Subject: Driverless reach truck for fermentation halls

We equip distilleries and need a driverless reach truck that carries full fermentation bins and block-stacks them three high, day and night. A seated driver must be able to take over for odd jobs. We expect to take about 200 trucks a year.

A full bin weighs 2,000 kg, with its centre 600 mm ahead of the fork face. It is 1,300 mm wide and 1,500 mm high. Its two fork pockets lie at 820 mm centres, and their roofs are 100 mm above the bin's foot. They take blades 1,400 mm long and up to 120 x 50 mm. For the third bin the blades must reach 3,200 mm. Bins stand up to 40 mm out of line, and the truck must correct for that without driving in again. It also handles EUR pallets. The forks must hang to ISO 2328 class 2A, so that we can exchange them.

Our doorways are 2,800 mm high, and the truck passes them with a bin aboard. It may be 1,700 mm wide, and 1,700 mm long from its tail to the fork face in travel. The floors allow 4,000 kg for the empty truck. They are flat concrete and often wet. We need 8 km/h with a driver, and 0.4 m/s when lifting a full bin.

Our charging stations give 48 V and 200 A through contacts about 320 mm above the floor, on the truck's right side. It must charge there with nobody present, from empty to full in two and a half hours.

People walk in these halls. The truck must meet ISO 3691-4, and a stop must be within reach from either side and from the seat.

This is a middle-priced product. We won't pay for show, but a truck that stands still costs us a shift.

# The design

**What a 1.3 m bin does to the layout**

Legs on both sides of a 1,300 mm bin would need lanes that a block stack doesn't leave, so the bin must be picked up ahead of the load wheels and drawn back over them for travel. I move the whole mast by 610 mm. The fork face goes from 1,173 to 1,783 mm ahead of the drive axle, 74 mm past the fenders.

A pantograph on a fixed mast would also reach. If it takes even 200 mm when folded, it adds 2,000 x 0.2 = 400 kg m, which lifts 261 kg off the drive wheel over the 1,530 mm wheelbase. Reached out, the load already stands 853 mm ahead of the load axle, and I estimate that only 550 kg stay on the drive wheel. The moving mast wins. For the same reason the 290 kg battery lies behind the mast, on a 51 mm plate, and the tail decks are 76 mm plate: they are ballast as well as structure.

Each load wheel carries (3,400 + 2,000 - 550) / 2 = 2,425 kg, or 24 kN. A wheel inside the 152 mm high leg would be small and would fight the reach rollers for room. I put 330 x 100 mm polyurethane wheels outside the legs and accept 1,542 mm over the hub caps.

A single-stage mast needs rails up to the upper carriage rollers, 3,200 + 600 = 3,800 mm, and fails at the door. Three stages would fold lower than I need, at the price of another frame and its rollers. Two stages do it: 2,400 mm inner rails rise 1,750 mm, and chains double that. The blades go from 60 to 3,560 mm. To clear the 344 mm fenders, a bin rides with the blades at about 470 mm; the inner rails then reach 2,745 mm.

**Two tonnes at full lift**

I allow 410 kg for carriage and forks and 300 kg for the inner frame with its sheaves and the rams. The cylinders must lift 2 x (2,000 + 410) + 300 = 5,120 kg, or 50.2 kN before friction. Two 45 mm bores give only 47.7 kN at the 150 bar relief. Two 50 mm bores give 55 kN at 140 bar. At 225 mm/s they take 53 l/min, about 11 kW of oil power at 128 bar, so I buy a 20 kW pump motor. Its 15% duty allows one full lift of 8 s every 52 s.

At full lift the foot and head rollers still stand 465 mm apart. The carriage rollers are 460 mm apart and take about 21 kN each. On 27 mm of tread that presses the track with 710 MPa. The S355 rails first yield below the surface at about 635 MPa. Repeated rolling should settle up to about 820 MPa, so I expect the tracks to bed in. That doesn't cover pitting, which must be worked out for the lifts per day and may call for harder rails. This is the mast's weakest point, and the reach tracks are no better off: 29 kN on a front roller press them with about 720 MPa.

The reach cylinder is 50/30. Fully out it is 1,390 mm between pins. Counted as bare 30 mm rod over that whole length, it buckles at 43 kN, against 29 kN of push at the relief. Hydraulic practice asks for a factor of 3.5 by that count, so the push side has its own relief valve in the valve block, set at 60 bar: 1,963 mm² x 6 N/mm² = 11.8 kN, a factor of 3.6. That still moves a full bin: even with 29 kN on all four reach rollers, a rolling drag of 0.02 takes only 2.3 kN.

Tilting the whole mast by 2° would swing the raised blades by about 110 mm. I tilt at the forks instead. The fork frame hangs on one 63.5 mm hardened shaft in bronze bushes: it turns there for tilt and slides there for sideshift. The load's tilting moment is 19.6 kN x 0.758 m = 14.9 kN m, and the 63 mm cylinder on its 490 mm lever gives 19.9 at 130 bar. Shaft and lower pad together carry about 69 kN, so sliding at a friction of 0.15 needs 10 kN. The shift cylinder gives 18 kN over ±50 mm.

**A drive that steers under a motor that stands still**

If the traction motor swivelled, its cables would twist. I fix it to the chassis with its pinion on the steering axis, and only the gear case turns, by ±180°. The price is that half a turn of steering rolls the wheel by 27 mm, which the controller must take out.

A 21:70 helical pair and a 6:36 bevel set make 20:1. At 2,780 rpm the 343 mm wheel runs at 2.5 m/s. The rated 450 N m give 2.6 kN at the tyre; rolling 5,400 kg at 0.02 needs 1.1 kN. Steering at a standstill takes about 0.5 x 21 kN x 140 mm / 4 = 370 N m, and the geared steering motor gives 400, with 800 at peak.

The 80 N m brake gives 9.3 kN at the tyre. The load wheels have none, so the truck travels with its mast drawn in, and on a wet floor it stops only as well as one tyre grips. Each load wheel must get a spring-applied brake that acts with this one; its torque has to be worked out for wet concrete, yet must not tip the truck over these wheels with a full bin raised and reached out. The longest wet stop must set the scanners' fields.

**Seeing, stopping and charging**

Three safety scanners hang low enough to look under the 78 mm high skirt edge. The load wheels hide some floor from them, so each leg must carry one more at its tip, clear of a bin on the reached-out forks; only 74 mm are free there, so its fit must still be checked. Stop buttons sit on both sides and on the dashboard. Two channels run through all three to two force-guided relays, whose contacts in series feed contactor, brake and valves. A stop therefore also ends a lowering load.

The 405 Ah battery takes its 200 A through copper strips on the right leg. Five hoses and three cables cross the reach stroke in an energy chain lying on its side beneath the battery. Four of the hoses and two of the cables go on up the mast and over pulleys beside the chain sheaves.

**Making 200 a year**

That number pays for no press tools. Chassis, mast and carriages are cut plate and sawn profile, MAG-welded, with pivot bores finished in line afterwards. The gear case is the exception: drum, neck and oil tub in one hollow piece suit a ductile iron sand casting, which asks for draft and even walls. The dashboard is vacuum-formed ABS and the steering column rotomoulded HDPE. Motors, bevel set, cylinders, chains, rollers, forks, battery and electronics are bought, except for the stop-relay board, which is our own.

The chassis is welded and painted first. The drive unit is shimmed on the bench and lifted in from below; both motors go on from above. The reach carriage rolls into the legs, and the complete mast is craned on to it. For service, the reached-out mast leaves 639 mm in front of the bay, enough for the 290 mm deep battery.

**Check against the brief**

The model below still lacks the load wheel brakes and the leg scanners. Both hold up its release. It shows and lists only the forks for bins; the pair for pallets must be ordered besides.

- 2,000 kg at 600 mm: not shown yet. Roller drag (8 x 21 kN x 0.02) makes the lift 53.6 kN; the relief allows 58.9, under a tenth more on estimated masses. Seal and chain friction must be added up, and the relief reset if need be. The lift rods stand 1,810 mm out; pinned at both ends they buckle at 79 kN, 2.7 times their push at the relief. Their barrels' hold must be shown to bring 3.5, or the rods grow to 45 mm. Forks of 2 x 1,250 kg at the usual 500 mm carry 2 x 1,042 at 600; their maker must confirm that with the cable bore. Stability and track life are to be tested.
- Blades at 3,200 mm: met, 3,560.
- Doorway of 2,800 mm: met, 2,745 mm with a bin aboard, 2,540 lowered.
- Width: met, 1,542 of 1,700 mm, if the load wheel brakes add no more than 79 mm a side. Tail to fork face: met, 1,516 of 1,700 mm, counted from the roof sensor mount.
- Empty mass: 3,400 kg estimated, to be weighed.
- Pockets: met, with 100 x 45 x 1,400 mm blades whose top lowers to 60 mm.
- 40 mm correction: met, 50 each way.
- ISO 2328 class 2A: met. EUR pallets: met, with a second pair of class 2A forks that comes with each truck and is hung by hoist, at over 50 kg a fork, at 440 mm centres. The 1,400 mm blades would stand out 200 mm beyond a 1,200 mm pallet, where their tips can strike a leg or lift the next pallet; the second pair is 1,150 mm long and ends 50 mm inside it. It has tip sensors of its own. To change pairs, the backrest's four bolts come out first, as its sides close the ends of the fork bars. A replacement fork also needs the notch and cable bore for its tip sensor.
- 8 km/h: met, 9. Lifting at 0.4 m/s: 0.45 worked out, to be tested with a full bin.
- Charging: contacts at 318 mm; 405 / 200 = 2.0 h, and the taper at the end is to be tested. With nobody present: open, as the contactor circuit must keep the bare strips dead until the truck has docked.
- Stops within reach: met, 1,268 mm up on both sides and about 360 mm in plan from the seat's middle. ISO 3691-4: not met without the load wheel brakes and leg scanners; with them to be assessed, above all wet braking and what the load wheels hide from the scanners.
- Seated driver: met, with seat, pedals, levers and hand wheel. Work day and night: to be tested, and repair times worked out against a lost shift.
- Wet floors: besides braking, each electrical unit's sealing against splashes must be specified.
- Price: not costed.

One chore remains. The stabiliser rollers clear the floor by 10 mm and must go up one hole for each 5 mm of drive tyre wear.

design.py (build123d, millimetres) builds the pieces and their assembly, and ends with product, the parts list, where each made piece names the folder of its shop programs. Part 1 of 7:

FILE: design.py
"""Driverless 2 t reach truck with a two-stage mast. +y points to the fork tips, +x to the wide pillar; the origin lies under the drive wheel."""

import math
from functools import cache

from build123d import *


# ---- Stock plate ----
T2, T3, T5, T6, T8, T10, T13, T16, T19 = 1.9, 3.04, 4.76, 6.35, 7.94, 9.53, 12.7, 15.88, 19.05
T25, T32, T38, T51, T76 = 25.4, 31.75, 38.1, 50.8, 76.2
CLEAR = {3: 3.4, 4: 4.5, 5: 5.5, 6: 6.6, 8: 9, 10: 11, 12: 13.5, 16: 17.5}  # clearance holes
PITCH = {3: 0.5, 4: 0.7, 5: 0.8, 6: 1, 8: 1.25, 10: 1.5, 12: 1.75, 16: 2}
CLIP = {25: (23.9, 1.2, 1.3), 40: (37.5, 1.75, 1.85), 45: (42.5, 1.75, 1.85), 24: (22.9, 1.2, 1.3)}  # DIN 471: groove, ring, groove width

# ---- Pose and travel ----
REACH, REACH_NOW = 610, 90
MAST_STROKE, MAST_NOW = 1750, 1560
INNER_LOW, FORK_LOW = 140, 60  # the inner rails' foot and the blades' top, lowered
TILT_FORWARD, TILT_BACK, SHIFT = 2, 4, 50
MAST_Y = 1010 + REACH_NOW  # front face of the outer rails
INNER_Z = INNER_LOW + MAST_NOW  # foot of the inner rails
FORK_Z = FORK_LOW + 2 * MAST_NOW  # top of the blades
MAST, INNER, FORK = Pos(0, MAST_Y, 0), Pos(0, MAST_Y, INNER_Z), Pos(0, MAST_Y, FORK_Z)

# ---- Chassis ----
WHEELBASE, TAIL_R, HALF, CORNER_R, CORNER_FLAT = 1530, 1780, 630, 145, 25
INSIDE = HALF - T16
LEG_TOP, LEG_H, LEG_W, LEG_START, LEG_END, LEG_ROUND = 230, 152.4, 105, 110, 1358, 80
LEG_LOW, LEG_MID = LEG_TOP - LEG_H, LEG_TOP - LEG_H / 2
SKIRT_TOP = 340
SILL = [(-20, SKIRT_TOP), (LEG_START, 300), (340, 260), (685, 243)]  # seam between body and chassis
WHEEL_NOTCH = [(-240, 65), (-120, 203, 110), (120, 203, 110), (240, 65)]
NOTCH_SCREWS = (205, 135)  # one each side of the notch
LEG_TAG, LEG_TAG_AT = (68, 45), (345, 178)
CHANNEL_W, CHANNEL_END = 63.5, 1690
TRACK_WEB = INSIDE - T19  # inner face of the channel's web
STOP_Y, STOP_BOLTS = 1672, (-30, 30)
LOAD_WHEEL_D, LOAD_WHEEL_W, LOAD_WHEEL_X, TYRE_SEAT = 330, 100, 665, 270
CAP_SCREWS = (3, 132, 60)  # count, pitch circle, first angle
PRESS, TYRE_FIT, SEAT_FIT = 0.09, 0.4, 0.02  # interference of bushes, of tyres, and of outer rings in their N7 seats
FENDER_R, FENDER_W, FENDER_ARC = 173, 135, (-14, 158)
BULKHEAD_Y, BAY_TOP, BAY_FRONT = 290, 1320, 660
BAY_Y = BULKHEAD_Y + T25
WEB_X, FLOOR_Z, STEP_Y = 240, 604, -75
DECK_X, DECK_LOW = WEB_X + T25, SKIRT_TOP - T76
TRAY_TOP = LEG_TOP + T51
BAY_WALL_X = INSIDE - T19 / 2
BAY_WINDOW = [(BAY_Y, 800), (570, 800, 20), (570, 1130, 20), (478, 1190, 20), (478, 1285, 20), (BAY_Y, 1285)]
CABLE_WINDOW = (-110, 290, 790, 850)
BULKHEAD_PORTS, BULKHEAD_PORT_D = [(-545, 820), (575, 885), (575, 1260)], 50
HOSE_WINDOW, CROSS_WINDOW, WEB_PORT = (-200, -100, 120, 215), (-165, -100, 133, 201), (245, 225)
COVER_SEAM, COVER_GAP, COVER_GAP_BACK, COVER_LEDGE, COVER_GRIPS = 1080, 32, 605, 12, ((-480, 640), (480, 640))
COVER_X = INSIDE - 2.5  # cover and hatch clear the welded and coated side panels
COVER_SCREWS, HATCH_SCREWS = ([(s * BAY_WALL_X, z) for s in (-1, 1) for z in levels] for levels in ((330, 700, 1050), (1140, 1290)))
DASH_SCREWS = [(s * BAY_WALL_X, y) for s in (-1, 1) for y in (303, 620)]
STABILISER_X, STABILISER_Y, STABILISER_Z, STABILISER_D, STABILISER_W = 540, -20, 60, 100, 50
STABILISER_HOLES = [(0, 0), (-22, 5), (22, 10)]  # the roller is moved one hole up for each 5 mm that the drive tyre wears
BUFFER_X, BUFFER_H = 521, 19.6
LEG_SWITCH, STAND_Y = (665, 725), (215, 645)
CHARGER_AT, WIRE_BOX_AT = (685, 320), (685, 585)
CHARGER_PORT, PORT_D, WALL_SLOT = (375, 325), 48, (328, 400, 293, 470)
SCANNER_Y, SCANNER_Z, SKIRT_PORT, SKIRT_PORT_D = 72, 96, (75, 190), 20
REAR_SCANNER = (DECK_X, -120, 100)  # looks out under the skirt, over the wedge that the stabilisers hide from the other two
SKIRT_SCREWS = [(-15, 125), (30, 125)]

# ---- Body and guard ----
LEAN_ANGLE = 2
LEAN = Pos(0, 0, SKIRT_TOP) * Rot(-LEAN_ANGLE, 0, 0) * Pos(0, 0, -SKIRT_TOP)
SKIN, SKIN_X = T16 - T6, INSIDE + T6  # the body's inset from the skirt, and its side face
GUARD_LOW, GUARD_TOP, GUARD_FRONT, GUARD_SEAM = 2130, 2230, 585, 300
ROOF_Z, ROOF_FRONT, ROOF_BARS = GUARD_TOP - T6, 110, (205, 300, 395, 490)
PANEL_FRONT = [(685, 520, 600), (555, 1333, 12)]
PILLAR_EDGE = [(320, 1333, 10), (310, 1505, 15), (78, 1505, 10), (50, GUARD_LOW, 110), (GUARD_FRONT, GUARD_LOW + 12)]
LEFT_EDGE = [(170, 1333, 190), (-2, 1105)]
LEFT_CORNER_Z = (1105, 885)
PILLAR_X, PILLAR_TOP_X, STEP_X = 450, 430, -250
REAR_WALL_TOP = [(STEP_X, 612), (150, 620, 1500), (PILLAR_X, 682)]
VENT_Y, VENT_W, VENT_PITCH, VENT_SLOTS = 322, 7, 17.5, ((0, 36), (49, 20))  # a long and a short slot make a pair
VENT_FIELDS, VENT_PAIR = ((815, 6, 3), (1025, 6, 3), (1207, 4, 2)), 83  # lowest row, rows, pairs
STOP_BUTTON, KEY_SWITCH, RESET_BUTTON, PANEL_HOLE = (518, 1268), (215, 1205), (55, 1205), 22.5
SCREEN_AT, SCREEN_SIZE, SCREEN_SCREW = (155, 1368), 264, 117
SQUARE_PORT, SQUARE_Z = (345, 30), {1: 430, -1: 310}
HORN_AT, HORN_D, HORN_SLOTS, HORN_PITCH = (-20, 440), 140, 6, 21
STRIP_AT, STRIP_HOLES, SIDE_LAMP_AT, LAMP_HOLES = (260, 2188), 310, (505, 2168), 124
DUCT_Y = 100
DUCT_SCREWS = [(DUCT_Y + y, z) for y in (-12, 12) for z in (326, 472)]
PORT_HOLES, PANEL_PLUG_HOLE, GUARD_HOLE_ANGLE, GUARD_HOLE_Z = (64, 48), (-5, 740), 186, 2195
PILLAR_HOLE_ANGLE, PILLAR_HOLES = -56, (1630, 2070)
POST_D, POST_WALL, POST_ANGLE, POST_Z = 50.8, 4.76, 234, (630, 2210)
BOX_W, BOX_D, BOX_LIP, BOX_Z, BOX_STRAPS = 130, 140, 42, (1175, 1465), (1215, 1370)
HOOD_X, HOOD_Z, HOOD_RIGHT = -135, 940, 442
HOOD_SCREWS, LID_SCREWS, LEDGE_W = [(-110, 276), (425, 276)], [(470, 276), (545, 276)], 25.4
HOOD_POST, LID_REST_Y, SILL_SCREWS = (-95, -135), 70, [(-440, 276), (-310, 276)]
FAN_AT, FAN_HOLES, FILTER_AT, FILTER_SIZE = (5, 835), 105, (135, 830), 84
SEAT_PORT = (185, 215)
SEAT_AT, SEAT_LUGS = (185, 68), [(sx * 232, sy * 140) for sx in (-1, 1) for sy in (-1, 1)]
FLOOR_SCREWS = [(-WEB_X - T25 / 2, y) for y in (-150, 60, 250)]
PEDAL_AT, PRESENCE_AT, PEDAL_HOLES = ((-395, 95), (-395, 205)), (-395, -15), 110
PEDESTAL, PEDESTAL_TOP = (-606, -470, -50, 286), 995
COLUMN = [  # z, then x and y from and to
    (PEDESTAL_TOP, -604, -472, -40, 140), (1100, -568, -438, -29, 94), (1220, -502, -386, -27, 57), (1310, -483, -366, -30, 53),
    (1390, -503, -352, -44, 98), (1465, -520, -340, -56, 160), (1570, -522, -338, -59, 174),
]
COLUMN_SCREWS, COLUMN_PORT, COLUMN_WALL = [(x, y) for x in (-586, -490) for y in (-8, 30, 70, 108)], (-540, 50), 5.5
RIVET_NUTS = {5: (7, 10, 1, 15.5, 5.5, 5.6), 6: (9, 13, 1.5, 18, 6.5, 7.2)}  # hole, head, its thickness, length, thread, neck
COLUMN_SEAT = PEDESTAL_TOP - RIVET_NUTS[6][2]
HEAD_FACE = Pos(-425, 53, 1504) * Rot(0, 30, 0)
COVER_SEAT = HEAD_FACE * Pos(0, 0, RIVET_NUTS[5][2])
CONSOLE = COVER_SEAT * Pos(0, 0, T2)
HEAD_COVER, HEAD_COVER_SCREWS = [(-95, -101, 17), (90, -99, 17), (90, 93, 17), (-95, 108, 17)], [(-80, -84), (-80, 90)]
DISPLAY_Y, HAND_WHEEL_AT, DISPLAY_HOLES, SENSOR_HOLES = -50, (22, 60), 112, 68
DASH_LOW, DASH_HIGH, DASH_WALL, LEVERS = 46, 92, 3.6, ((60, 385), (60, 480))
CAB_STOP = (-40, 350)  # the stop button at the driver's hand
DASH_PADS = [((-594, 594, -180, 180), (6, 6, 5, 30), DASH_LOW, 18), ((40, 568, -154, 146), (290, 8, 8, 90), DASH_HIGH, 26)]  # foot, run of each side, height, radius
SENSOR_MOUNT = [(20, GUARD_TOP), (-70, GUARD_TOP), (-70, 2285), (-205, 2285), (-338, 2152)]
SENSOR_MOUNT_W, MOUNT_SCREWS, LIDAR_Y = 150, [(-50, -15), (50, -15)], -140
CAMERA_SEAT = Pos(0, -282, 2208) * Rot(-135, 0, 0)
BEACON_AT, REAR_LAMP_Y, MIRROR_X, ROOF_PORT, ROOF_PORT_D = (490, 62), -128, -350, (0, -98), 26

# ---- Drive unit ----
WHEEL_D, WHEEL_W = 343, 140
AXLE_Z = WHEEL_D / 2
AXLE = Pos(0, 0, AXLE_Z) * Rot(0, 90, 0)  # local z runs along the wheel shaft
MODULE, HELIX, PINION_TEETH, GEAR_TEETH, GEAR_Z, GEAR_W, BEVEL_RATIO = 2.5, 15, 21, 70, 386, 30, 6
GEAR_X = MODULE * (PINION_TEETH + GEAR_TEETH) / 2 / math.cos(math.radians(HELIX))
STEER_MODULE, STEER_TEETH, RING_TEETH, RING_Z, RING_W, STEER_ANGLE, BACKLASH = 3, 20, 100, 464, 25, 45, 0.15
RING_BORE, RING_HUB = 68, 176
LID_BORE, SLEW_BORE, SLEW_D, REGISTER, REGISTER_PLAY = 80, 130, 250, 4, 0.04  # spigots centre lid, ring gear, slewing bearing and drive plate on the motor
STEER_R = STEER_MODULE * (STEER_TEETH + RING_TEETH) / 2
STEER_AT = Rot(0, 0, STEER_ANGLE) * Pos(STEER_R, 0, 0)
CASE_TOP, CASE_FLOOR, CASE_R, CASE_ENDS = 422, 376, 117, (12, 105)
TUB_LOW, TUB_RISE = WHEEL_D + 13, 0.05  # the tub's underside clears the tyre, and rises from the parting
TUB_BORE_R, TUB_BORE_X = 94, 9  # the room round the motor pinion follows the tub's outside, for an even wall
DRUM_R, DRUM_BORE_R, NOSE_X, MOUTH_X = 112, 97, 14, 170
NECK_X, NECK_HALF, NECK_WEB, NECK_FLANGE = (77, 167), 92, 46, 17  # an H between drum and tub: 21 kN on the wheel and full braking give 30 MPa, 130 at its root
CUP_X, CUP_Z = (47, 80), (290, 433)  # backs of the taper bearings' cups
SPLINE_MODULE, SPLINE_TEETH, SPLINE_SHIFT, SPLINE_PLAY, SPLINE_X = 1, 47, 0.3, 0.05, 119  # the crown wheel's involute spline; the brake's 1,600 N m press its flanks with 30 MPa
SPLINE_ROOT, SPLINE_TIP = (SPLINE_MODULE * (SPLINE_TEETH + 2 * (SPLINE_SHIFT + k)) for k in (-1.25, 1))
GEAR_SHIM = 1  # four packs set the play of both bearing pairs, the pinion's depth and the bevel's backlash
SEAL_Z, SLEEVE_D, SLEEVE_H = CASE_TOP + 2, 62, 26
LID_TOP = CASE_TOP + T25
CASE_SCREWS = [(-96, 0)] + [(x, s * y) for x, y in ((-60, 78), (10, 104), (105, 107)) for s in (-1, 1)]
CASE_DOWELS, DOWEL_D, DOWEL_DEPTH = [(57, -105), (57, 105)], 6, 14  # the first dowel places the lid, the second clocks it
DOWEL_SLOT_W, DOWEL_SLOT_RUN, DOWEL_SLOT_DEPTH = DOWEL_D + 0.02, 2, 12  # the lid's slot for the second points at the first
FILL_PLUG, DRAIN_PLUG, COVER_PCD, WHEEL_PCD = (185, 0), (82, 0), 209, 105
SLEW_Z, SLEW_H, SLEW_STEP, SLEW_PCD = RING_Z + RING_W, 28, 2, (156, 224)
PLATE_Z = SLEW_Z + SLEW_H + SLEW_STEP - REGISTER
PLATE_TOP = PLATE_Z + T38
STEER_SCREWS = [(u, v) for u in (-22, 22) for v in (-64, 64)]
HOME_R, HOME_ANGLE, HOME_PITCH, MOTOR_H, TERMINAL_BOX = 137, 135, 1, 280, (130, 210)
BRAKE_D, BRAKE_H, BRAKE_FLANGE, BRAKE_PCD = 190, 73, 11, 170  # 80 N m give 9.3 kN at the tyre, 17% of the laden weight

# ---- Hydraulics and electrics ----
PUMP_AT, PUMP_BRACKET_TOP, MOUNT_R, MOUNT_H = (425, 0), 520, 135, 30
MOUNT_ANGLES, PUMP_BOLTS = (45, 135, 225, 315), 106.4  # SAE A two-bolt flange
# Tank: 15.4 l of oil stand 435 deep, 230 with all rams out. The oil returns 60 above the floor, crosses the baffle and is drawn off 180 under its lowest level.
TANK_SIZE, TANK_X, TANK_EAR, TANK_EAR_Z = (270, 140, 520), 440, 36, 700
FILTER_X, FILTER_BOWL, FILTER_HOLES, FILTER_PORT_Z, DOWN_PIPE_Z, BREATHER_AT, BREATHER_PITCH = 74, 72, 104, 38, 60, (-75, -35), 1.5
BAFFLE_X, BAFFLE_H, SUCTION_Z, STRAINER_D, SUCTION_PAD, SUCTION_HOLES = 29, 190, 50, 54, 76, 56
SUCTION_X, SUCTION_FLANGE, SUCTION_STEM, INLET_STEM = PUMP_AT[0] - TANK_X, 10, 16, 24
HORN_SEAT = (-430, 470)
VALVE_AT, VALVE_SIZE = (0, 690), (240, 130, 85)
HEAT_PLATE, HEAT_SCREWS = (-540, 540, 868, 1300), [(x, z) for x in (-522, 522) for z in (886, 1282)]
MODULES = {  # place on the heat plate; width, height and depth; terminals and sockets
    "traction": ((-20, 1000), (200, 230, 100), 11), "pump": ((240, 1000), (280, 230, 110), 8), "steering": ((-205, 975), (130, 180, 70), 7),
    "contactor": ((448, 1000), (130, 230, 95), 13), "converter": ((420, 1200), (150, 130, 60), 3), "computer": ((205, 1210), (240, 140, 90), 7),
    "safety": ((-10, 1210), (160, 140, 80), 9), "radio": ((-170, 1210), (120, 110, 45), 1), "vehicle": ((-365, 1210), (230, 140, 50), 18),
}
SOCKET_PITCH, SOCKET_H = 30, 14
BOARD_TERMINALS = {"supply": (-44, 34), "stop right": (-44, -34), "stop left": (-18, -34), "stop cab": (8, -34), "enable": (39, -34), "coil": (40, 34), "brake": (14, 34), "valves": (-6, 34)}
BOARD_AT, BOARD_SIZE, BOARD_HOLES, STANDOFF_H = (-400, 1000), (140, 90), [(x, y) for x in (-64, 64) for y in (-39, 39)], 10
BATTERY_SIZE, BATTERY_Y, BATTERY_BOLTS = (1120, 290, 470), 465, [(x, 634) for x in (-450, 450)]
ISOLATOR_AT, ISOLATOR_SIZE, ISOLATOR_HOLES, ISOLATOR_KNOB, ISOLATOR_POLES = (-230, 812), (90, 70), 110, 72, 44  # its knob faces the foot well, sunk in the bulkhead against kicks

# ---- Hose chain: an energy chain on its side takes five hoses and three cables across the reach stroke, in a bow toward +x ----
LINK_PITCH, LINKS, BOW_R, LINK_INSIDE, LINK_OUTSIDE = 62.5, 17, 125, (42, 68), (56, 84)
BOW_X, BOW_Z = -10, 167  # the first link's pivot
HOSE_PAD, HOSE_PAD_H, HOSE_SCREW_GAP = (-92, 15), 110, 92
HOSE_BLOCK_X, HOSE_BLOCK_T, CHAIN_END_X, LINE_SQUEEZE = -70, 20, -40, 0.6  # the clamp's bores are that much under its lines
COLUMNS = ((-120, 17), (-140, 37))  # two columns of lines: where each passes the windows, and how far it then runs from the pad
AUX_HOSES = [(13, BOW_Z + 15.5 * (1.5 - k)) for k in range(4)]  # diameter and height, in the first column
LIFT_HOSE, ENCODER_CABLE, *CARRIAGE_CABLES = (19, 186), (6, 166), (8, 142), (8, 155)  # in the second
HOSE_TRAY, HOSE_TRAY_L, HOSE_TRAY_LIP = (25, 492), 300, (8, 28, 15)  # the lip's flat, its run and its drop
HOSE_TRAY_Z = BOW_Z - LINK_OUTSIDE[1] / 2 - 1 - T5

# ---- Reach carriage; y from the mast's face ----
REACH_SIDE_X, REACH_ROLLERS, REACH_ROLLER_D, REACH_ROLLER_W = 521, (-605, -20), 113.8, 40  # 29 kN on a front roller press its track with 720 MPa
SIDE_ROLLERS, SIDE_ROLLER_D, SIDE_ROLLER_Z = (-500, -125), 40, 150
SIDE_ROLLER_X = TRACK_WEB - 0.2 - SIDE_ROLLER_D / 2
REACH_BACK, REACH_NOSE, REACH_LOW, REACH_TOP, SHELF_Z, SHELF_BACK = -675, 45, 92, 222, 330, -260
SWITCH_RAMP = 60  # the sides' sloping rear edges enter the reach switches' beams as the mast draws in
REACH_INSIDE, CROSS_Y = REACH_SIDE_X - T32 / 2, -330
RAM_X, RAM_Z, RAM_ANCHOR_Y, RAM_PIN_Y, EYE_W = -330, 160, -142, -372, 30
BLOCK_X, BLOCK_L, BLOCK_H, BLOCK_BOLTS, TRUNNION_Z = 443, 150, 127, 108, 420
BLOCK_GUARD = [(-100, 0), (45, 0), (45, 200, 6), (25, 200, 6), (-10, 135, 10), (-100, 135, 6)]
BLOCK_STOP, TRUNNION_FLANGE = (44.45, 38.1, 31.75), 100
SHELF_BOLTS, SHELF_BOLT_OUT = (468, 515), 50
FOOT_Z, FOOT_BOLTS = 95, (-400, -160, 160, 400)

# ---- Mast; y from its face ----
RAIL_X, RAIL_D, RAIL_W, RAIL_T, MAST_TOP = 430, 177.8, 63.5, 15.875, 2490
RAIL_Y, RAIL_LOW = -RAIL_D / 2, FOOT_Z + T32
INNER_X, INNER_D, INNER_W, INNER_T, INNER_L = 334.45, 139.7, 88.9, 12.7, 2400
INNER_BACK = RAIL_Y - INNER_D / 2
MAST_ROLLER_D, FOOT_ROLLER_D, FOOT_ROLLER_Z, HEAD_ROLLER_Z, ROLLER_GAP = 113.8, 145.4, 85, 2440, 0.5
ROLLER_W, ROLLER_RECESS = 31, 9
OVERRUN, CARRIAGE_STOP_Z = 15, 2370  # at full lift the carriage's upper rollers stand this far under their stops
HEAD_PIN_SCREWS, SHIM = 70, 2  # shims, moved from one side of a roller to the other, set its gap
WRAP_Z, WRAP_BACK, WRAP_NOTCH, RING_TOP, RING_BACK = (500, 725), -310, (70, 70, 155), 2090, -345
RING_PLATE_Z = RING_TOP - T32
HEAD_PLATE = [(0, 2054), (0, 2150), (-132, 2162, 20), (-132, 2345, 20), (0, 2345), (0, 2385), (-145, 2392, 15), (-150, MAST_TOP, 15), (-380, MAST_TOP, 20), (-382, 2355), (RING_BACK, RING_TOP), (-192, RING_TOP), (-188, 2038)]
TOP_TIE_Y, TOP_TIE_Z, CLAMP_Z = -371, 2395, 1670
LIFT_X, LIFT_Y, LIFT_TOP = 362, -228, 2170
CHAIN_X, CHAIN_R, SHEAVE_Y, SHEAVE_Z, SHEAVE_W, SHEAVE_BEARING_W, SHEAVE_PIN_D = 270, 65, -235, 2200, 40, 30.2, 40
ANCHOR_STUD, ANCHOR_HEAD, ANCHOR_PIN_Z = (-76, 55), 40, -68  # 40 of take-up at each end are 3.3% of the chain
CHEEK_X, TIE_Y, LOW_TIE_Z, HIGH_TIE_Z, CROWN_Z, ROD_LUG_Z = (225, 296), -235, 228, 2045, 2360, 2090
PULLEY_W, PULLEY_GROOVES = 74, (11, 28, 45, 62)
LINE_CLAMP_HOLES, LINE_CLAMP_H = 100, 20
HEIGHT_SENSOR_AT = (0, -305)

# ---- Fork carriage; y from the mast's face, z from the top of the blades ----
CARRIAGE_X, CARRIAGE_BACK, CARRIAGE_ROLLERS, CARRIAGE_TOP = 258, -140, (140, 600), 647
PIVOT_Y, PIVOT_Z, SHAFT_D, BUSH_D, EYE_R = 5, 590, 63.5, 75, 57
BUSH_FLANGE, HANGER_BUSH_L, SHAFT_CHAMFER = 3, 22, 0.6
KEEPER_SCREWS = [(PIVOT_Y + v, PIVOT_Z - 56) for v in (-3, 25)]
LOW_TIE, HIGH_TIE, ANCHOR_Z = (10, 190), (440, 540), 150
TILT_RAM_Z, TILT_COLLAR, TILT_BLOCK_H, TILT_BLOCK_BOLTS = 100, 90, 101.6, 66
TILT_BLOCK_X, TILT_SEAT_Y = TILT_COLLAR / 2 + 0.5 + T25 / 2, CARRIAGE_BACK + T38
UPRIGHT_X, TILT_BAR_Y, TILT_BAR_Z, TILT_BAR_L = CARRIAGE_X - BUSH_FLANGE - 0.5 - T25 / 2, 45, 84, 660
PAD_SCREWS, PAD_NIPPLES = (-250, -85, 85, 250), (-168, 168)
HANGER_X, HANGER_T, HANGER_BACK, HANGER_PORT = 150, T51, 10, (62, 240)
SHIFT_RAM_Y, SHIFT_RAM_Z, SHIFT_LUG, SHIFT_PIN_D, SHIFT_EYE_W = -24, 300, 37, 25, 25
SHIFT_PINS = (T25 / 2 + SHIFT_LUG - UPRIGHT_X, HANGER_X - HANGER_T / 2 - SHIFT_LUG)
BAR_Y, BAR_LOW, BAR_SPAN, BAR_H, BAR_L, LIP, LIP_H = 80, 36, 407, 101.6, 940, 16, 13  # ISO 2328 class 2A
BAR_T, FRAME_W = T38, 63.5
BAR_TOP, BAR_FACE = BAR_LOW + BAR_SPAN, BAR_Y + BAR_T
FORK_X, FORK_W, FORK_T, FORK_L, FORK_TIP, FORK_TAPER = 410, 100, 45, 1400, 20, 650
NOTCHES = (-FORK_X, -315, -220, 220, 315, FORK_X)  # the inner pair gives 540 over the blades, for a EUR pallet
TIP_NOTCH_W, TIP_SENSOR_Y, TIP_SENSOR_Z, TIP_SCREWS = 52, BAR_FACE + FORK_T + FORK_L - 40, -11, 36
BACKREST_Y, BACKREST_W, BACKREST_Z, BACKREST_BOLTS, SLATS = 102, 50.8, (200, 600, 1020), (270, 400), (-335, -205, -70, 70, 205, 335)
CARRIAGE_BOX_X, CARRIAGE_BOX = 180, (100, 130, 55)


# ---- Sketches and features ----
CUT = Mode.SUBTRACT
PLANES = {"x": Plane.YZ, "y": Plane.XZ, "z": Plane.XY}
WAYS = {"x": Vector(1, 0, 0), "y": Vector(0, 1, 0), "z": Vector(0, 0, 1)}
FACING = {"+x": Rot(0, 90, 0), "-x": Rot(0, -90, 0), "+y": Rot(-90, 0, 0), "-y": Rot(90, 0, 0), "+z": Rot(0, 0, 0), "-z": Rot(180, 0, 0)}
QUARTER = Rot(0, 0, 90)
O = [(0, 0)]


def polar(r, angle, about=(0, 0)):
    return about[0] + r * math.cos(math.radians(angle)), about[1] + r * math.sin(math.radians(angle))


def circle_of(count, pcd, start=0):
    return [polar(pcd / 2, start + 360 * k / count) for k in range(count)]


def moved(points, by):
    return [(p[0] + by[0], p[1] + by[1], *p[2:]) for p in points]


def corners(u0, u1, v0, v1, r=0):
    return [(u0, v0, r), (u1, v0, r), (u1, v1, r), (u0, v1, r)]


def square_of(w, h, about=(0, 0)):
    return moved([(su * w / 2, sv * h / 2) for su in (-1, 1) for sv in (-1, 1)], about)


def row_of(gap, about=(0, 0), across=False):
    return moved([(0, s * gap / 2) if across else (s * gap / 2, 0) for s in (-1, 1)], about)


def outline(points):
    """A closed sketch through (u, v) or (u, v, corner radius)."""
    at, runs = [Vector(p[0], p[1]) for p in points], []
    for k, p in enumerate(points):
        if len(p) < 3 or not p[2]:
            runs.append([at[k]])
            continue
        back, on = (at[k - 1] - at[k]).normalized(), (at[(k + 1) % len(at)] - at[k]).normalized()
        half = math.acos(back.dot(on)) / 2
        runs.append([at[k] + back * (p[2] / math.tan(half)), at[k] + (back + on).normalized() * (p[2] / math.sin(half) - p[2]), at[k] + on * (p[2] / math.tan(half))])
    edges = []
    for run, following in zip(runs, runs[1:] + runs[:1]):
        if len(run) == 3:
            edges.append(Edge.make_three_point_arc(*run))
        if (following[0] - run[-1]).length > 1e-6:
            edges.append(Edge.make_line(run[-1], following[0]))
    return Face(Wire(edges))


def station(axis, level):
    """The sketch plane across an axis: (y, z) for x, (x, z) for y, (x, y) for z."""
    return PLANES[axis].offset(-level if axis == "y" else level)


def plate(axis, shape, start, end, mode=Mode.ADD, frame=Location()):
    """Extrudes a sketch, or the outline through a list of points, along an axis."""
    face = outline(shape) if isinstance(shape, list) else shape
    way = (Location((0, 0, 0), frame.orientation) * Pos(WAYS[axis])).position
    extrude(frame * (station(axis, start) * face), end - start, dir=way, mode=mode)


def block(x0, x1, y0, y1, z0, z1, r=0, mode=Mode.ADD, frame=Location()):
    plate("z", corners(x0, x1, y0, y1, r), z0, z1, mode, frame)


def rounds(axis, d, centres, start, end, mode=Mode.ADD, frame=Location()):
    with Locations(*[frame * Location(station(axis, (start + end) / 2)) * Pos(u, v) for u, v in centres]):
        Cylinder(d / 2, abs(end - start), mode=mode)


def holes(axis, d, centres, start, end, frame=Location()):
    rounds(axis, d, centres, start, end, CUT, frame)


def turned(profile, mode=Mode.ADD, frame=Location()):
    """Revolves a section of (diameter, z) or (diameter, z, chamfer) about z."""
    at, points = [Vector(p[0] / 2, p[1]) for p in profile], []
    for k, p in enumerate(profile):
        ends = [at[k] + (at[j % len(at)] - at[k]).normalized() * p[2] for j in (k - 1, k + 1)] if len(p) > 2 else [at[k]]
        points += [(e.X, e.Y) for e in ends]
    revolve(frame * (Plane.XZ * outline(points)), Axis.Z.located(frame), mode=mode)


def folded(path, t, r):
    """The section of a strip that is bent along a path and lies to its left, with inside radius r."""
    at = [Vector(*p) for p in path]
    ways = [(b - a).normalized() for a, b in zip(at, at[1:])]
    lefts = [Vector(-w.Y, w.X) for w in ways]
    near, far = [], []
    for k, p in enumerate(at):
        a, b = max(k - 1, 0), min(k, len(ways) - 1)
        q, turn = p + (lefts[a] + lefts[b]) * (t / (1 + lefts[a].dot(lefts[b]))), ways[a].cross(ways[b]).Z
        near.append((p.X, p.Y, 0 if a == b else r + t if turn > 0 else r))
        far.append((q.X, q.Y, 0 if a == b else r if turn > 0 else r + t))
    return near + far[::-1]


def hexagon(flats):
    return circle_of(6, flats / math.cos(math.pi / 6))


def clip_groove(d, seat, z):
    """The points of a DIN 471 groove that begins at z, on a seat of that diameter."""
    return [(seat, z), (CLIP[d][0], z), (CLIP[d][0], z + CLIP[d][2]), (seat, z + CLIP[d][2])]


def involute(count, pitch, pressure, tooth, root, tip, start=0):
    """A section with involute teeth, one at the angle start; pitch, root and tip are radii, tooth is the thickness on the pitch circle."""
    base = pitch * math.cos(pressure)

    def flank(r):
        a = math.acos(min(base / r, 1))
        return math.degrees(tooth / 2 / pitch + math.tan(pressure) - pressure - math.tan(a) + a)

    low, edges = max(base, root), []
    radii = (low, (2 * low + tip) / 3, (low + 2 * tip) / 3, tip)
    for k in range(count):
        a = start + 360 * k / count
        up, down = ([Vector(*polar(r, a + s * flank(r))) for r in radii] for s in (-1, 1))
        feet = [Vector(*polar(root, b)) for b in (a - flank(low), a + flank(low), a + 360 / count - flank(low))]
        edges += [Edge.make_spline(up), Edge.make_line(up[-1], down[-1]), Edge.make_spline(down[::-1]), Edge.make_line(feet[1], feet[2])]
        if low > root:
            edges += [Edge.make_line(feet[0], up[0]), Edge.make_line(down[0], feet[1])]
    return Face(Wire(edges))


def teeth(module, count, helix=0, start=0):
    """The transverse section of a gear wheel, 20 degrees."""
    pitch = module * count / 2 / math.cos(math.radians(helix))
    pressure = math.atan(math.tan(math.radians(20)) / math.cos(math.radians(helix)))
    return involute(count, pitch, pressure, math.pi * pitch / count - BACKLASH, pitch - 1.25 * module, pitch + module, start)


def spline(play, root, tip):
    """The section of the wheel shaft's spline, or of its hub's bore, between two diameters."""
    pressure = math.radians(20)
    tooth = SPLINE_MODULE * (math.pi / 2 + 2 * SPLINE_SHIFT * math.tan(pressure)) - play
    return involute(SPLINE_TEETH, SPLINE_MODULE * SPLINE_TEETH / 2, pressure, tooth, root / 2, tip / 2)


def helical(count, hand, start):
    radius = MODULE * count / 2 / math.cos(math.radians(HELIX))
    twist = hand * math.degrees(GEAR_W * math.tan(math.radians(HELIX)) / radius)
    add(Solid.extrude_linear_with_rotation(teeth(MODULE, count, HELIX, start), (0, 0, 0), (0, 0, GEAR_W), twist))


def keyed_bore(d, key, depth, length):
    """A bore with its DIN 6885 keyway toward +x."""
    turned([(0, 0), (d + 1, 0), (d, 0.5), (d, length - 0.5), (d + 1, length), (0, length)], CUT)
    block(0, d / 2 + depth, -key / 2, key / 2, 0, length, mode=CUT)


# ---- The tail's plan: a wide arc about the load axle, a short flat and a round corner each side ----
TAIL_ANGLE = math.degrees(math.asin((HALF - CORNER_R) / math.hypot(TAIL_R - CORNER_R, CORNER_FLAT)) - math.atan2(CORNER_FLAT, TAIL_R - CORNER_R))
CORNER_AT = polar(CORNER_FLAT, TAIL_ANGLE, polar(TAIL_R - CORNER_R, TAIL_ANGLE - 90, (0, WHEELBASE)))
POST_AT = polar(CORNER_R - T16 - POST_D / 2, POST_ANGLE, (-CORNER_AT[0], CORNER_AT[1]))


def plan(inset, front):
    r = CORNER_R - inset
    right = [polar(TAIL_R - inset, TAIL_ANGLE - 90, (0, WHEELBASE)), *(polar(r, (TAIL_ANGLE - 90) * k, CORNER_AT) for k in (1, 0.5, 0)), (HALF - inset, front)]
    left = [(-x, y) for x, y in right]
    edges = [Edge.make_three_point_arc(left[0], (0, WHEELBASE - TAIL_R + inset), right[0]), Edge.make_line(left[4], right[4])]
    for side in (left, right):
        edges += [Edge.make_line(*side[:2]), Edge.make_three_point_arc(*side[1:4]), Edge.make_line(*side[3:])]
    return Face(Wire(edges))


def wall(inset, t, front, low, high, frame=Location()):
    plate("z", plan(inset, front), low, high, frame=frame)
    plate("z", plan(inset + t, front + 1), low, high, CUT, frame)


def pierced(points, mode=CUT, frame=LEAN):
    """An outline (x, z) on the tail, carried square through its curved wall."""
    ends = [station("y", y) * outline([(p[0] * (WHEELBASE - y) / math.sqrt((TAIL_R - T13) ** 2 - p[0] ** 2), *p[1:]) for p in points]) for y in (-320, -60)]
    add(frame * Solid.make_loft([end.outer_wire() for end in ends], ruled=True), mode=mode)


def on_tail(x, z, inset, frame=LEAN):
    """A frame on the tail wall, z pointing out of it."""
    turn = math.degrees(math.asin(x / (TAIL_R - inset)))
    return frame * Pos(0, WHEELBASE, z) * Rot(0, 0, turn) * Pos(0, inset - TAIL_R, 0) * FACING["-y"]


def leaning(z):
    return (z - SKIRT_TOP) * math.tan(math.radians(LEAN_ANGLE))


# ---- Places ----
def on(way, level, points, frame=Location()):
    """Places on a face, each with its z along the way."""
    return [frame * Pos(station(way[1], level).from_local_coords(p)) * FACING[way] for p in points]


def pair(x, y=0, z=0):
    return [Pos(x, y, z), Pos(-x, y, z)]


def flipped(x, y=0, z=0):
    return [Pos(x, y, z), Pos(-x, y, z) * Rot(0, 180, 0)]


def opposed(x, y=0, z=0):
    return [Pos(x, y, z), Pos(-x, y, z) * Rot(0, 0, 180)]


def outward(x, points):
    return on("+x", x, points) + on("-x", -x, points)


def inward(x, points):
    return on("-x", x, points) + on("+x", -x, points)


def each(places, inner):
    return [a * b for a in places for b in inner]


# ======== Chassis ========
NOTCH_SEATS = [on_tail(side * NOTCH_SCREWS[0], NOTCH_SCREWS[1], 0, Location()) for side in (-1, 1)]


@cache
def make_skirt():
    with BuildPart() as skirt:
        wall(0, T16, LEG_START, LEG_LOW, SKIRT_TOP)
        plate("x", [*SILL[:2], (LEG_START, SKIRT_TOP)], -HALF, HALF, CUT)
        pierced(WHEEL_NOTCH, frame=Location())
        holes("x", SKIRT_PORT_D, [SKIRT_PORT], -HALF, HALF)
        holes("x", 6, SKIRT_SCREWS, -HALF, HALF)
        for seat in NOTCH_SEATS:
            holes("z", 6, O, -T16 - 1, 1, seat)
    return skirt.part


@cache
def make_leg_plate():
    with BuildPart() as leg:
        plate("x", [(LEG_START, LEG_LOW), *SILL[1:], (SILL[-1][0], LEG_TOP), (WHEELBASE, LEG_TOP), (WHEELBASE, LEG_LOW)], -T16 / 2, T16 / 2)
        rounds("x", 2 * (FENDER_R + T6), [(WHEELBASE, LOAD_WHEEL_D / 2)], -T16 / 2, T16 / 2)
        block(-T16, T16, LEG_END, CHANNEL_END + T32, -T25, T51, mode=CUT)
        holes("x", 40.4, [(WHEELBASE, LOAD_WHEEL_D / 2)], -T16, T16)
    return leg.part


@cache
def make_leg_side():
    with BuildPart() as side:
        plate("z", folded([(0, 0), (LEG_W, 0), (LEG_W, LEG_END - LEG_START)], T10, LEG_ROUND), T19 - LEG_H / 2, LEG_H / 2 - T19)
    return side.part


@cache
def make_leg_cap():
    with BuildPart() as cap:
        plate("z", [(0, 0), (LEG_W, 0, LEG_ROUND + T10), (LEG_W, LEG_END - LEG_START), (0, LEG_END - LEG_START)], -T19 / 2, T19 / 2)
        holes("z", 5, row_of(56, (LEG_SWITCH[0] - HALF, LEG_SWITCH[1] - LEG_START), True), -T19 / 2, T19 / 2)
    return cap.part


@cache
def make_leg_tag():
    with BuildPart() as tag:
        plate("x", corners(-LEG_TAG[0] / 2, LEG_TAG[0] / 2, -LEG_TAG[1] / 2, LEG_TAG[1] / 2, 4), 0, T5)
    return tag.part


def channel_section(depth, width, t):
    return [(0, -depth / 2), (0, depth / 2), (-width, depth / 2), (-width, depth / 2 - t), (-t, depth / 2 - t), (-t, t - depth / 2), (-width, t - depth / 2), (-width, -depth / 2)]


@cache
def make_reach_channel():
    with BuildPart() as channel:
        plate("y", channel_section(LEG_H, CHANNEL_W, T19), 0, CHANNEL_END - BAY_Y)
        holes("x", 10, [(STOP_Y - BAY_Y, z) for z in STOP_BOLTS], -T19, 0)
    return channel.part


@cache
def make_reach_stop():
    front = MAST_Y - REACH_NOW + REACH + REACH_ROLLERS[1] + REACH_ROLLER_D / 2
    with BuildPart() as stop:
        plate("x", corners(front - STOP_Y, CHANNEL_END - STOP_Y, -50, 50, 3), -T19 / 2, T19 / 2)
        holes("x", CLEAR[10], [(0, z) for z in STOP_BOLTS], -T19, T19)
    return stop.part


@cache
def make_fender():
    (a, b), out = FENDER_ARC, FENDER_R + T6
    lips = [polar(T16, a - 90, polar(r, a)) for r in (FENDER_R, out)]
    with BuildPart() as fender:
        with BuildSketch(station("x", -FENDER_W / 2)):
            with BuildLine():
                for r in (FENDER_R, out):
                    CenterArc((0, 0), r, a, b - a)
                Polyline(polar(FENDER_R, a), *lips, polar(out, a))
                Line(polar(FENDER_R, b), polar(out, b))
            make_face()
        extrude(amount=FENDER_W, dir=(1, 0, 0))
    return fender.part


@cache
def make_stub_axle():
    seat = LOAD_WHEEL_X - HALF + 7
    with BuildPart() as axle:
        turned([(0, -14), (40, -14, 1), (40, 0), (100, 0), (100, 14, 2), (66, 14), (66, seat), (54.99, seat), (54.99, seat + 78, 1), (47.5, seat + 78), (47.5, seat + 82), (50, seat + 82, 0.8), (50, seat + 92, 1.2), (0, seat + 92)])
    return axle.part


@cache
def make_load_hub():
    seat, bore = TYRE_SEAT + TYRE_FIT, 100 - SEAT_FIT
    with BuildPart() as hub:
        turned([(244, 0), (seat, 0, 1.5), (seat, LOAD_WHEEL_W, 1.5), (250, LOAD_WHEEL_W), (238, 90), (bore, 90, 1), (bore, 65), (90, 65), (90, 28), (bore, 28), (bore, 6, 1), (236, 6)])
        holes("z", 6, circle_of(*CAP_SCREWS), 76, 90)
    return hub.part


@cache
def make_hub_cap():
    rim = CAP_SCREWS[1] + 18
    with BuildPart() as cap:
        turned([(92, -3), (99.85, -3, 0.6), (99.85, 0), (rim, 0), (rim, 3, 0.5), (114, 3), (114, 16, 4), (0, 16), (0, 12), (92, 12)])
        holes("z", CLEAR[6], circle_of(*CAP_SCREWS), 0, 3)
    return cap.part


def ring_piece(bore, outside, length, chamfer=0.5):
    with BuildPart() as ring:
        turned([(bore, 0, chamfer), (outside, 0, chamfer), (outside, length, chamfer), (bore, length, chamfer)])
    return ring.part


@cache
def make_hub_spacer():
    return ring_piece(55.3, 66, 37)


def module_holes(name):
    at, (w, h, _), _ = MODULES[name]
    return moved([(8 - w / 2, 8 - h / 2), (w / 2 - 8, h / 2 - 8)] if w < 200 else square_of(w - 16, h - 16), at)


TANK_SCREWS = row_of(TANK_SIZE[0] + TANK_EAR + 6, (TANK_X, TANK_EAR_Z))
VALVE_SCREWS = square_of(VALVE_SIZE[0] - 16, VALVE_SIZE[1] - 16, VALVE_AT)


@cache
def make_bulkhead():
    with BuildPart() as bulkhead:
        plate("y", corners(-INSIDE, INSIDE, LEG_LOW, BAY_TOP), 0, T25)
        for window in (CABLE_WINDOW, HOSE_WINDOW):
            plate("y", corners(*window, 25), 0, T25, CUT)
        holes("y", 110, [(RAM_X, RAM_Z)], 0, T25)
        holes("y", BULKHEAD_PORT_D, BULKHEAD_PORTS, 0, T25)
        holes("y", 8, HEAT_SCREWS + row_of(2 * BUFFER_X, (0, LEG_MID)), 0, T25)
        holes("y", ISOLATOR_KNOB + 4, [ISOLATOR_AT], 0, T25)
        holes("y", 6, TANK_SCREWS + VALVE_SCREWS + row_of(ISOLATOR_HOLES, ISOLATOR_AT) + row_of(110, HORN_SEAT), 0, T25)
        holes("z", 5, [(x, y - BULKHEAD_Y) for x, y in DASH_SCREWS if y < BAY_Y], BAY_TOP - 14, BAY_TOP)
    return bulkhead.part


@cache
def make_bay_web():
    back = WHEELBASE - math.sqrt((TAIL_R - T16) ** 2 - DECK_X**2)
    with BuildPart() as web:
        plate("x", [(back, 100), (BULKHEAD_Y, 100), (BULKHEAD_Y, FLOOR_Z), (back + T13, FLOOR_Z), (back, SKIRT_TOP - T8)], -T25 / 2, T25 / 2)
        holes("x", BULKHEAD_PORT_D, [WEB_PORT], -T25, T25)
        holes("z", 8, [(0, y) for _, y in FLOOR_SCREWS], FLOOR_Z - 18, FLOOR_Z)
    return web.part


@cache
def make_deck():  # the left one is the step
    with BuildPart() as deck:
        plate("z", plan(T16, BULKHEAD_Y), -T76 / 2, T76 / 2)
        block(-HALF, DECK_X, -TAIL_R, BAY_Y, -T76, T76, mode=CUT)
        block(INSIDE - 32, HALF + 20, SKIRT_PORT[0] - 35, SKIRT_PORT[0] + 35, -T76, T76, 12, CUT)
    return deck.part


@cache
def make_battery_tray():  # the front cover stands on its edge
    with BuildPart() as tray:
        block(-INSIDE, INSIDE, 0, BAY_FRONT + COVER_LEDGE - BAY_Y, 0, T51)
        holes("z", 12, moved(BATTERY_BOLTS, (0, -BAY_Y)), T51 - 28, T51)
    return tray.part


@cache
def make_bay_wall():
    with BuildPart() as side:
        plate("x", [(BAY_Y, TRAY_TOP), (BAY_FRONT, TRAY_TOP), (BAY_FRONT, BAY_TOP), (BAY_Y, BAY_TOP), *BAY_WINDOW[::-1]], -T19 / 2, T19 / 2)
        holes("x", 44, [STOP_BUTTON], -T19, T19)
        plate("x", corners(*WALL_SLOT, 5), -T19, T19, CUT)
        plate("x", corners(COVER_GAP_BACK, BAY_FRONT + T19, COVER_SEAM, COVER_SEAM + COVER_GAP, 5), -T19, T19, CUT)
        holes("y", 8, [(0, z) for x, z in COVER_SCREWS + HATCH_SCREWS if x > 0], BAY_FRONT - 20, BAY_FRONT)
        holes("z", 5, [(0, DASH_SCREWS[1][1])], BAY_TOP - 14, BAY_TOP)
    return side.part


def cover_sheet(low, high, screws):
    """The screws lie in notches that are open to the sides."""
    plate("y", corners(-COVER_X, COVER_X, low, high, 6), 0, T3)
    holes("y", CLEAR[8], screws, 0, T3)
    for x, z in screws:
        block(*sorted((x, math.copysign(HALF, x))), 0, T3, z - CLEAR[8] / 2, z + CLEAR[8] / 2, mode=CUT)


@cache
def make_front_cover():
    with BuildPart() as cover:
        cover_sheet(TRAY_TOP, COVER_SEAM, COVER_SCREWS)
        for grip in COVER_GRIPS:
            plate("y", moved(corners(-55, 55, -16, 16, 15), grip), 0, T3, CUT)
    return cover.part


@cache
def make_front_hatch():
    with BuildPart() as hatch:
        cover_sheet(COVER_SEAM + COVER_GAP, BAY_TOP, HATCH_SCREWS)
    return hatch.part


@cache
def make_hatch_lip():  # shuts the gap between hatch and cover from behind
    half = INSIDE - T19 - 3
    with BuildPart() as lip:
        plate("y", corners(-half, half, COVER_SEAM + 2, COVER_SEAM + COVER_GAP + 20, 3), -T3, 0)
    return lip.part

@cache
def make_hose_tray():  # carries the hose chain's bow, which runs on to it over a turned-down lip
    (left, right), (flat, run, drop), z = HOSE_TRAY, HOSE_TRAY_LIP, HOSE_TRAY_Z
    with BuildPart() as tray:
        plate("y", folded([(left, z), (right, z), (right, LEG_TOP)], T5, T6), 0, HOSE_TRAY_L)
        plate("x", folded([(HOSE_TRAY_L, z), (HOSE_TRAY_L + flat, z), (HOSE_TRAY_L + flat + run, z - drop)], T5, T6), left, right - 20)
    return tray.part


HOSE_SCREWS = [p for x in (HOSE_BLOCK_X, CHAIN_END_X) for p in row_of(HOSE_SCREW_GAP, (x, BOW_Z), True)]
HOSE_BLOCK_H = COLUMNS[1][1] + 17


@cache
def make_hose_pad():  # one on the bulkhead, one on the cross plate; each carries a clamp and an end of the hose chain
    with BuildPart() as pad:
        plate("y", corners(*HOSE_PAD, BOW_Z - HOSE_PAD_H / 2, BOW_Z + HOSE_PAD_H / 2, 5), 0, T25)
        holes("y", 6, HOSE_SCREWS, 0, T25)
    return pad.part


def clamp_layer(start, end):
    """The clamp is split along both columns of lines, so that they are laid in with their fittings and plugs on."""
    half = HOSE_BLOCK_T / 2
    with BuildPart() as layer:
        plate("x", corners(start, end, BOW_Z - HOSE_PAD_H / 2, BOW_Z + HOSE_PAD_H / 2), -half, half)
        for (_, y), lines in zip(COLUMNS, (AUX_HOSES, [LIFT_HOSE, ENCODER_CABLE, *CARRIAGE_CABLES])):
            for d, z in lines:
                holes("x", d - LINE_SQUEEZE, [(y, z)], -half, half)
        holes("y", CLEAR[6], row_of(HOSE_SCREW_GAP, (0, BOW_Z), True), start, end)
    return layer.part


@cache
def make_hose_saddle():
    return clamp_layer(0, COLUMNS[0][1])


@cache
def make_hose_block():
    return clamp_layer(COLUMNS[0][1], COLUMNS[1][1])


@cache
def make_hose_cap():
    return clamp_layer(COLUMNS[1][1], HOSE_BLOCK_H)


HOME_SWITCH = polar(HOME_R, HOME_ANGLE)
MOTOR_BOLTS, RING_BOLTS = circle_of(4, SLEW_PCD[1], 22.5), circle_of(4, SLEW_PCD[1], 67.5)


def steer_screws():
    return [polar(v, STEER_ANGLE + 90, polar(STEER_R + u, STEER_ANGLE)) for u, v in STEER_SCREWS]


@cache
def make_drive_plate():
    with BuildPart() as seat:
        plate("z", [(-WEB_X, -150), (WEB_X, -150), (WEB_X, BULKHEAD_Y), (60, BULKHEAD_Y), (60, 215, 20), (-130, 215, 20), (-130, BULKHEAD_Y), (-WEB_X, BULKHEAD_Y)], 0, T38)
        holes("z", 100, [(0, 0)], 0, T38)
        holes("z", SLEW_D + REGISTER_PLAY, [(0, 0)], 0, REGISTER)
        holes("z", 70, [polar(STEER_R, STEER_ANGLE)], 0, T38)
        holes("z", CLEAR[10], [*MOTOR_BOLTS, *RING_BOLTS, HOOD_POST], 0, T38)
        holes("z", 8, steer_screws(), 0, T38)
        holes("z", 12, [HOME_SWITCH], 0, T38)
    return seat.part


@cache
def make_nip_guard():  # fills the nips of the steering gears, 4 off their teeth
    with BuildPart() as guard:
        rounds("z", 140, [(0, 0)], -T51, 0)
        holes("z", STEER_MODULE * (STEER_TEETH + 2) + 8, [(0, 0)], -T51, 0)
        holes("z", STEER_MODULE * (RING_TEETH + 2) + 8, [(-STEER_R, 0)], -T51, 0)
    return guard.part


def lug(points, t, bore, at=(0, 0)):
    with BuildPart() as piece:
        plate("x", points, -t / 2, t / 2)
        holes("x", bore, [at], -t / 2, t / 2)
    return piece.part


@cache
def make_stabiliser_lug():
    top = DECK_LOW - STABILISER_Z
    with BuildPart() as piece:
        plate("x", [(-44, -22, 18), (44, -22, 18), (55, top), (-50, top)], -T13 / 2, T13 / 2)
        holes("x", CLEAR[12], STABILISER_HOLES, -T13, T13)
    return piece.part


@cache
def make_anchor_lug():
    return lug([(-38, -38, 30), (38, -38, 30), (38, 40, 20), (70, DECK_LOW - RAM_Z), (-38, DECK_LOW - RAM_Z)], T19, 25)


def bar(w, h, length):
    """A sawn bar along z, from its middle."""
    with BuildPart() as piece:
        Box(w, h, length)
    return piece.part


@cache
def make_charger_stand():
    with BuildPart() as stand:
        block(-50.8, 50.8, STAND_Y[0], STAND_Y[1], 0, T32)
        holes("z", 6, row_of(196, (0, CHARGER_AT[1]), True) + row_of(96, (0, WIRE_BOX_AT[1]), True), 0, T32)
    return stand.part


@cache
def make_scanner_bracket():
    with BuildPart() as bracket:
        block(0, 62, -37, 37, 0, T8, 5)
        block(0, T8, -37, 37, 0, T8)
        holes("z", 12, [(34, 0)], 0, T8)
        holes("z", 5, row_of(58, (34, 0), True), 0, T8)
    return bracket.part


@cache
def make_step_riser():
    with BuildPart() as riser:
        plate("y", [(8.5 - INSIDE, SKIRT_TOP), (-DECK_X, SKIRT_TOP), (-DECK_X, FLOOR_Z), (12.5 - INSIDE, FLOOR_Z)], 0, T6)
    return riser.part


@cache
def make_hood_ledge():
    with BuildPart() as ledge:
        block(HOOD_X, INSIDE, BULKHEAD_Y - LEDGE_W, BULKHEAD_Y, -T13, 0)
        holes("z", 8, HOOD_SCREWS + LID_SCREWS, -T13, 0)
    return ledge.part


@cache
def make_floor_ledge():
    with BuildPart() as ledge:
        block(-INSIDE, -DECK_X, BULKHEAD_Y - LEDGE_W, BULKHEAD_Y, -T13, 0)
        holes("z", 8, SILL_SCREWS, -T13, 0)
    return ledge.part


@cache
def make_hood_post():  # holds the rear of the hood, and the belted driver on it
    high = HOOD_Z - PLATE_TOP
    with BuildPart() as post:
        block(-T25 / 2, T25 / 2, -T25 / 2, T25 / 2, 0, high)
        holes("z", 10, [(0, 0)], 0, 24)
        holes("z", 8, [(0, 0)], high - 18, high)
    return post.part


@cache
def make_lid_rest():
    return bar(LEDGE_W, T13, 60)


# ======== Body and guard ========
def side_openings(side):
    start, end = sorted((side * (INSIDE - 1), side * HALF))
    slots = [(VENT_Y + k * VENT_PAIR + at, length, low + row * VENT_PITCH) for low, rows, pairs in VENT_FIELDS for row in range(rows) for k in range(pairs) for at, length in VENT_SLOTS]
    plate("x", Sketch([outline(corners(y, y + length, z - VENT_W / 2, z + VENT_W / 2)) for y, length, z in slots]), start, end, CUT)
    y, w = SQUARE_PORT
    plate("x", corners(y - w / 2, y + w / 2, SQUARE_Z[side] - w / 2, SQUARE_Z[side] + w / 2, 3), start, end, CUT)
    holes("x", PANEL_HOLE, [STOP_BUTTON], start, end)


LAMP_SCREWS = row_of(STRIP_HOLES, STRIP_AT) + row_of(LAMP_HOLES, SIDE_LAMP_AT)
SCREEN_SCREWS = square_of(2 * SCREEN_SCREW, 2 * SCREEN_SCREW, SCREEN_AT)
BAND_LOW = GUARD_LOW - 6  # the guard's lower edge, in the leaning frame


@cache
def make_pillar_panel():
    with BuildPart() as panel:
        wall(SKIN, T6, 720, 200, 2300, LEAN)
        plate("x", [(-300, SKIRT_TOP), *SILL, *PANEL_FRONT, *PILLAR_EDGE, (GUARD_FRONT, ROOF_Z), (-300, ROOF_Z)], 0, HALF, Mode.INTERSECT)
        pierced([(-50, 200), (PILLAR_X, 200), (PILLAR_X, REAR_WALL_TOP[-1][1]), (PILLAR_TOP_X, BAND_LOW, 100), (GUARD_SEAM, BAND_LOW), (GUARD_SEAM, 2300), (-50, 2300)])
        side_openings(1)
        plate("x", moved(corners(-102, 102, -102, 102, 8), SCREEN_AT), INSIDE, HALF, CUT)
        holes("x", PANEL_HOLE, [KEY_SWITCH, RESET_BUTTON], INSIDE, HALF)
        holes("x", PORT_D, [CHARGER_PORT], INSIDE, HALF)
        holes("x", 5, SCREEN_SCREWS + LAMP_SCREWS, INSIDE, HALF)
        holes("x", 10, [STRIP_AT, SIDE_LAMP_AT], INSIDE, HALF)
        holes("x", 6, [(0, z) for z in PILLAR_HOLES], CORNER_R - T32, CORNER_R, LEAN * Pos(*CORNER_AT) * Rot(0, 0, PILLAR_HOLE_ANGLE))
    return panel.part


@cache
def make_left_panel():
    centre, (high, low), steps = (-CORNER_AT[0], CORNER_AT[1]), LEFT_CORNER_Z, 8
    sweep = 90 - TAIL_ANGLE
    with BuildPart() as panel:
        wall(SKIN, T6, 720, 200, 1400, LEAN)
        plate("x", [(-300, SKIRT_TOP), *SILL, *PANEL_FRONT, *LEFT_EDGE, (-300, high)], -HALF, 0, Mode.INTERSECT)
        plate("z", [(0, WHEELBASE), polar(2000, 270 - TAIL_ANGLE - 0.02, (0, WHEELBASE)), (T25, -450)], 100, 1500, CUT, LEAN)
        # the top edge winds down round the corner
        blades = [LEAN * Pos(*centre) * Rot(0, 0, 180 + sweep * k / steps) * (Plane.XZ * outline(corners(100, 170, high - 4 + (low - high) * k / steps, 1200))) for k in range(steps + 1)]
        blades.append(Pos((LEAN * Pos(*polar(40, 360 - TAIL_ANGLE))).position - LEAN.position) * blades[-1])
        add(Solid.make_loft([blade.outer_wire() for blade in blades], ruled=True), mode=CUT)
        side_openings(-1)
        holes("x", 5, [*DUCT_SCREWS, *square_of(*PORT_HOLES, (SQUARE_PORT[0], SQUARE_Z[-1])), PANEL_PLUG_HOLE], -HALF, -INSIDE)
    return panel.part
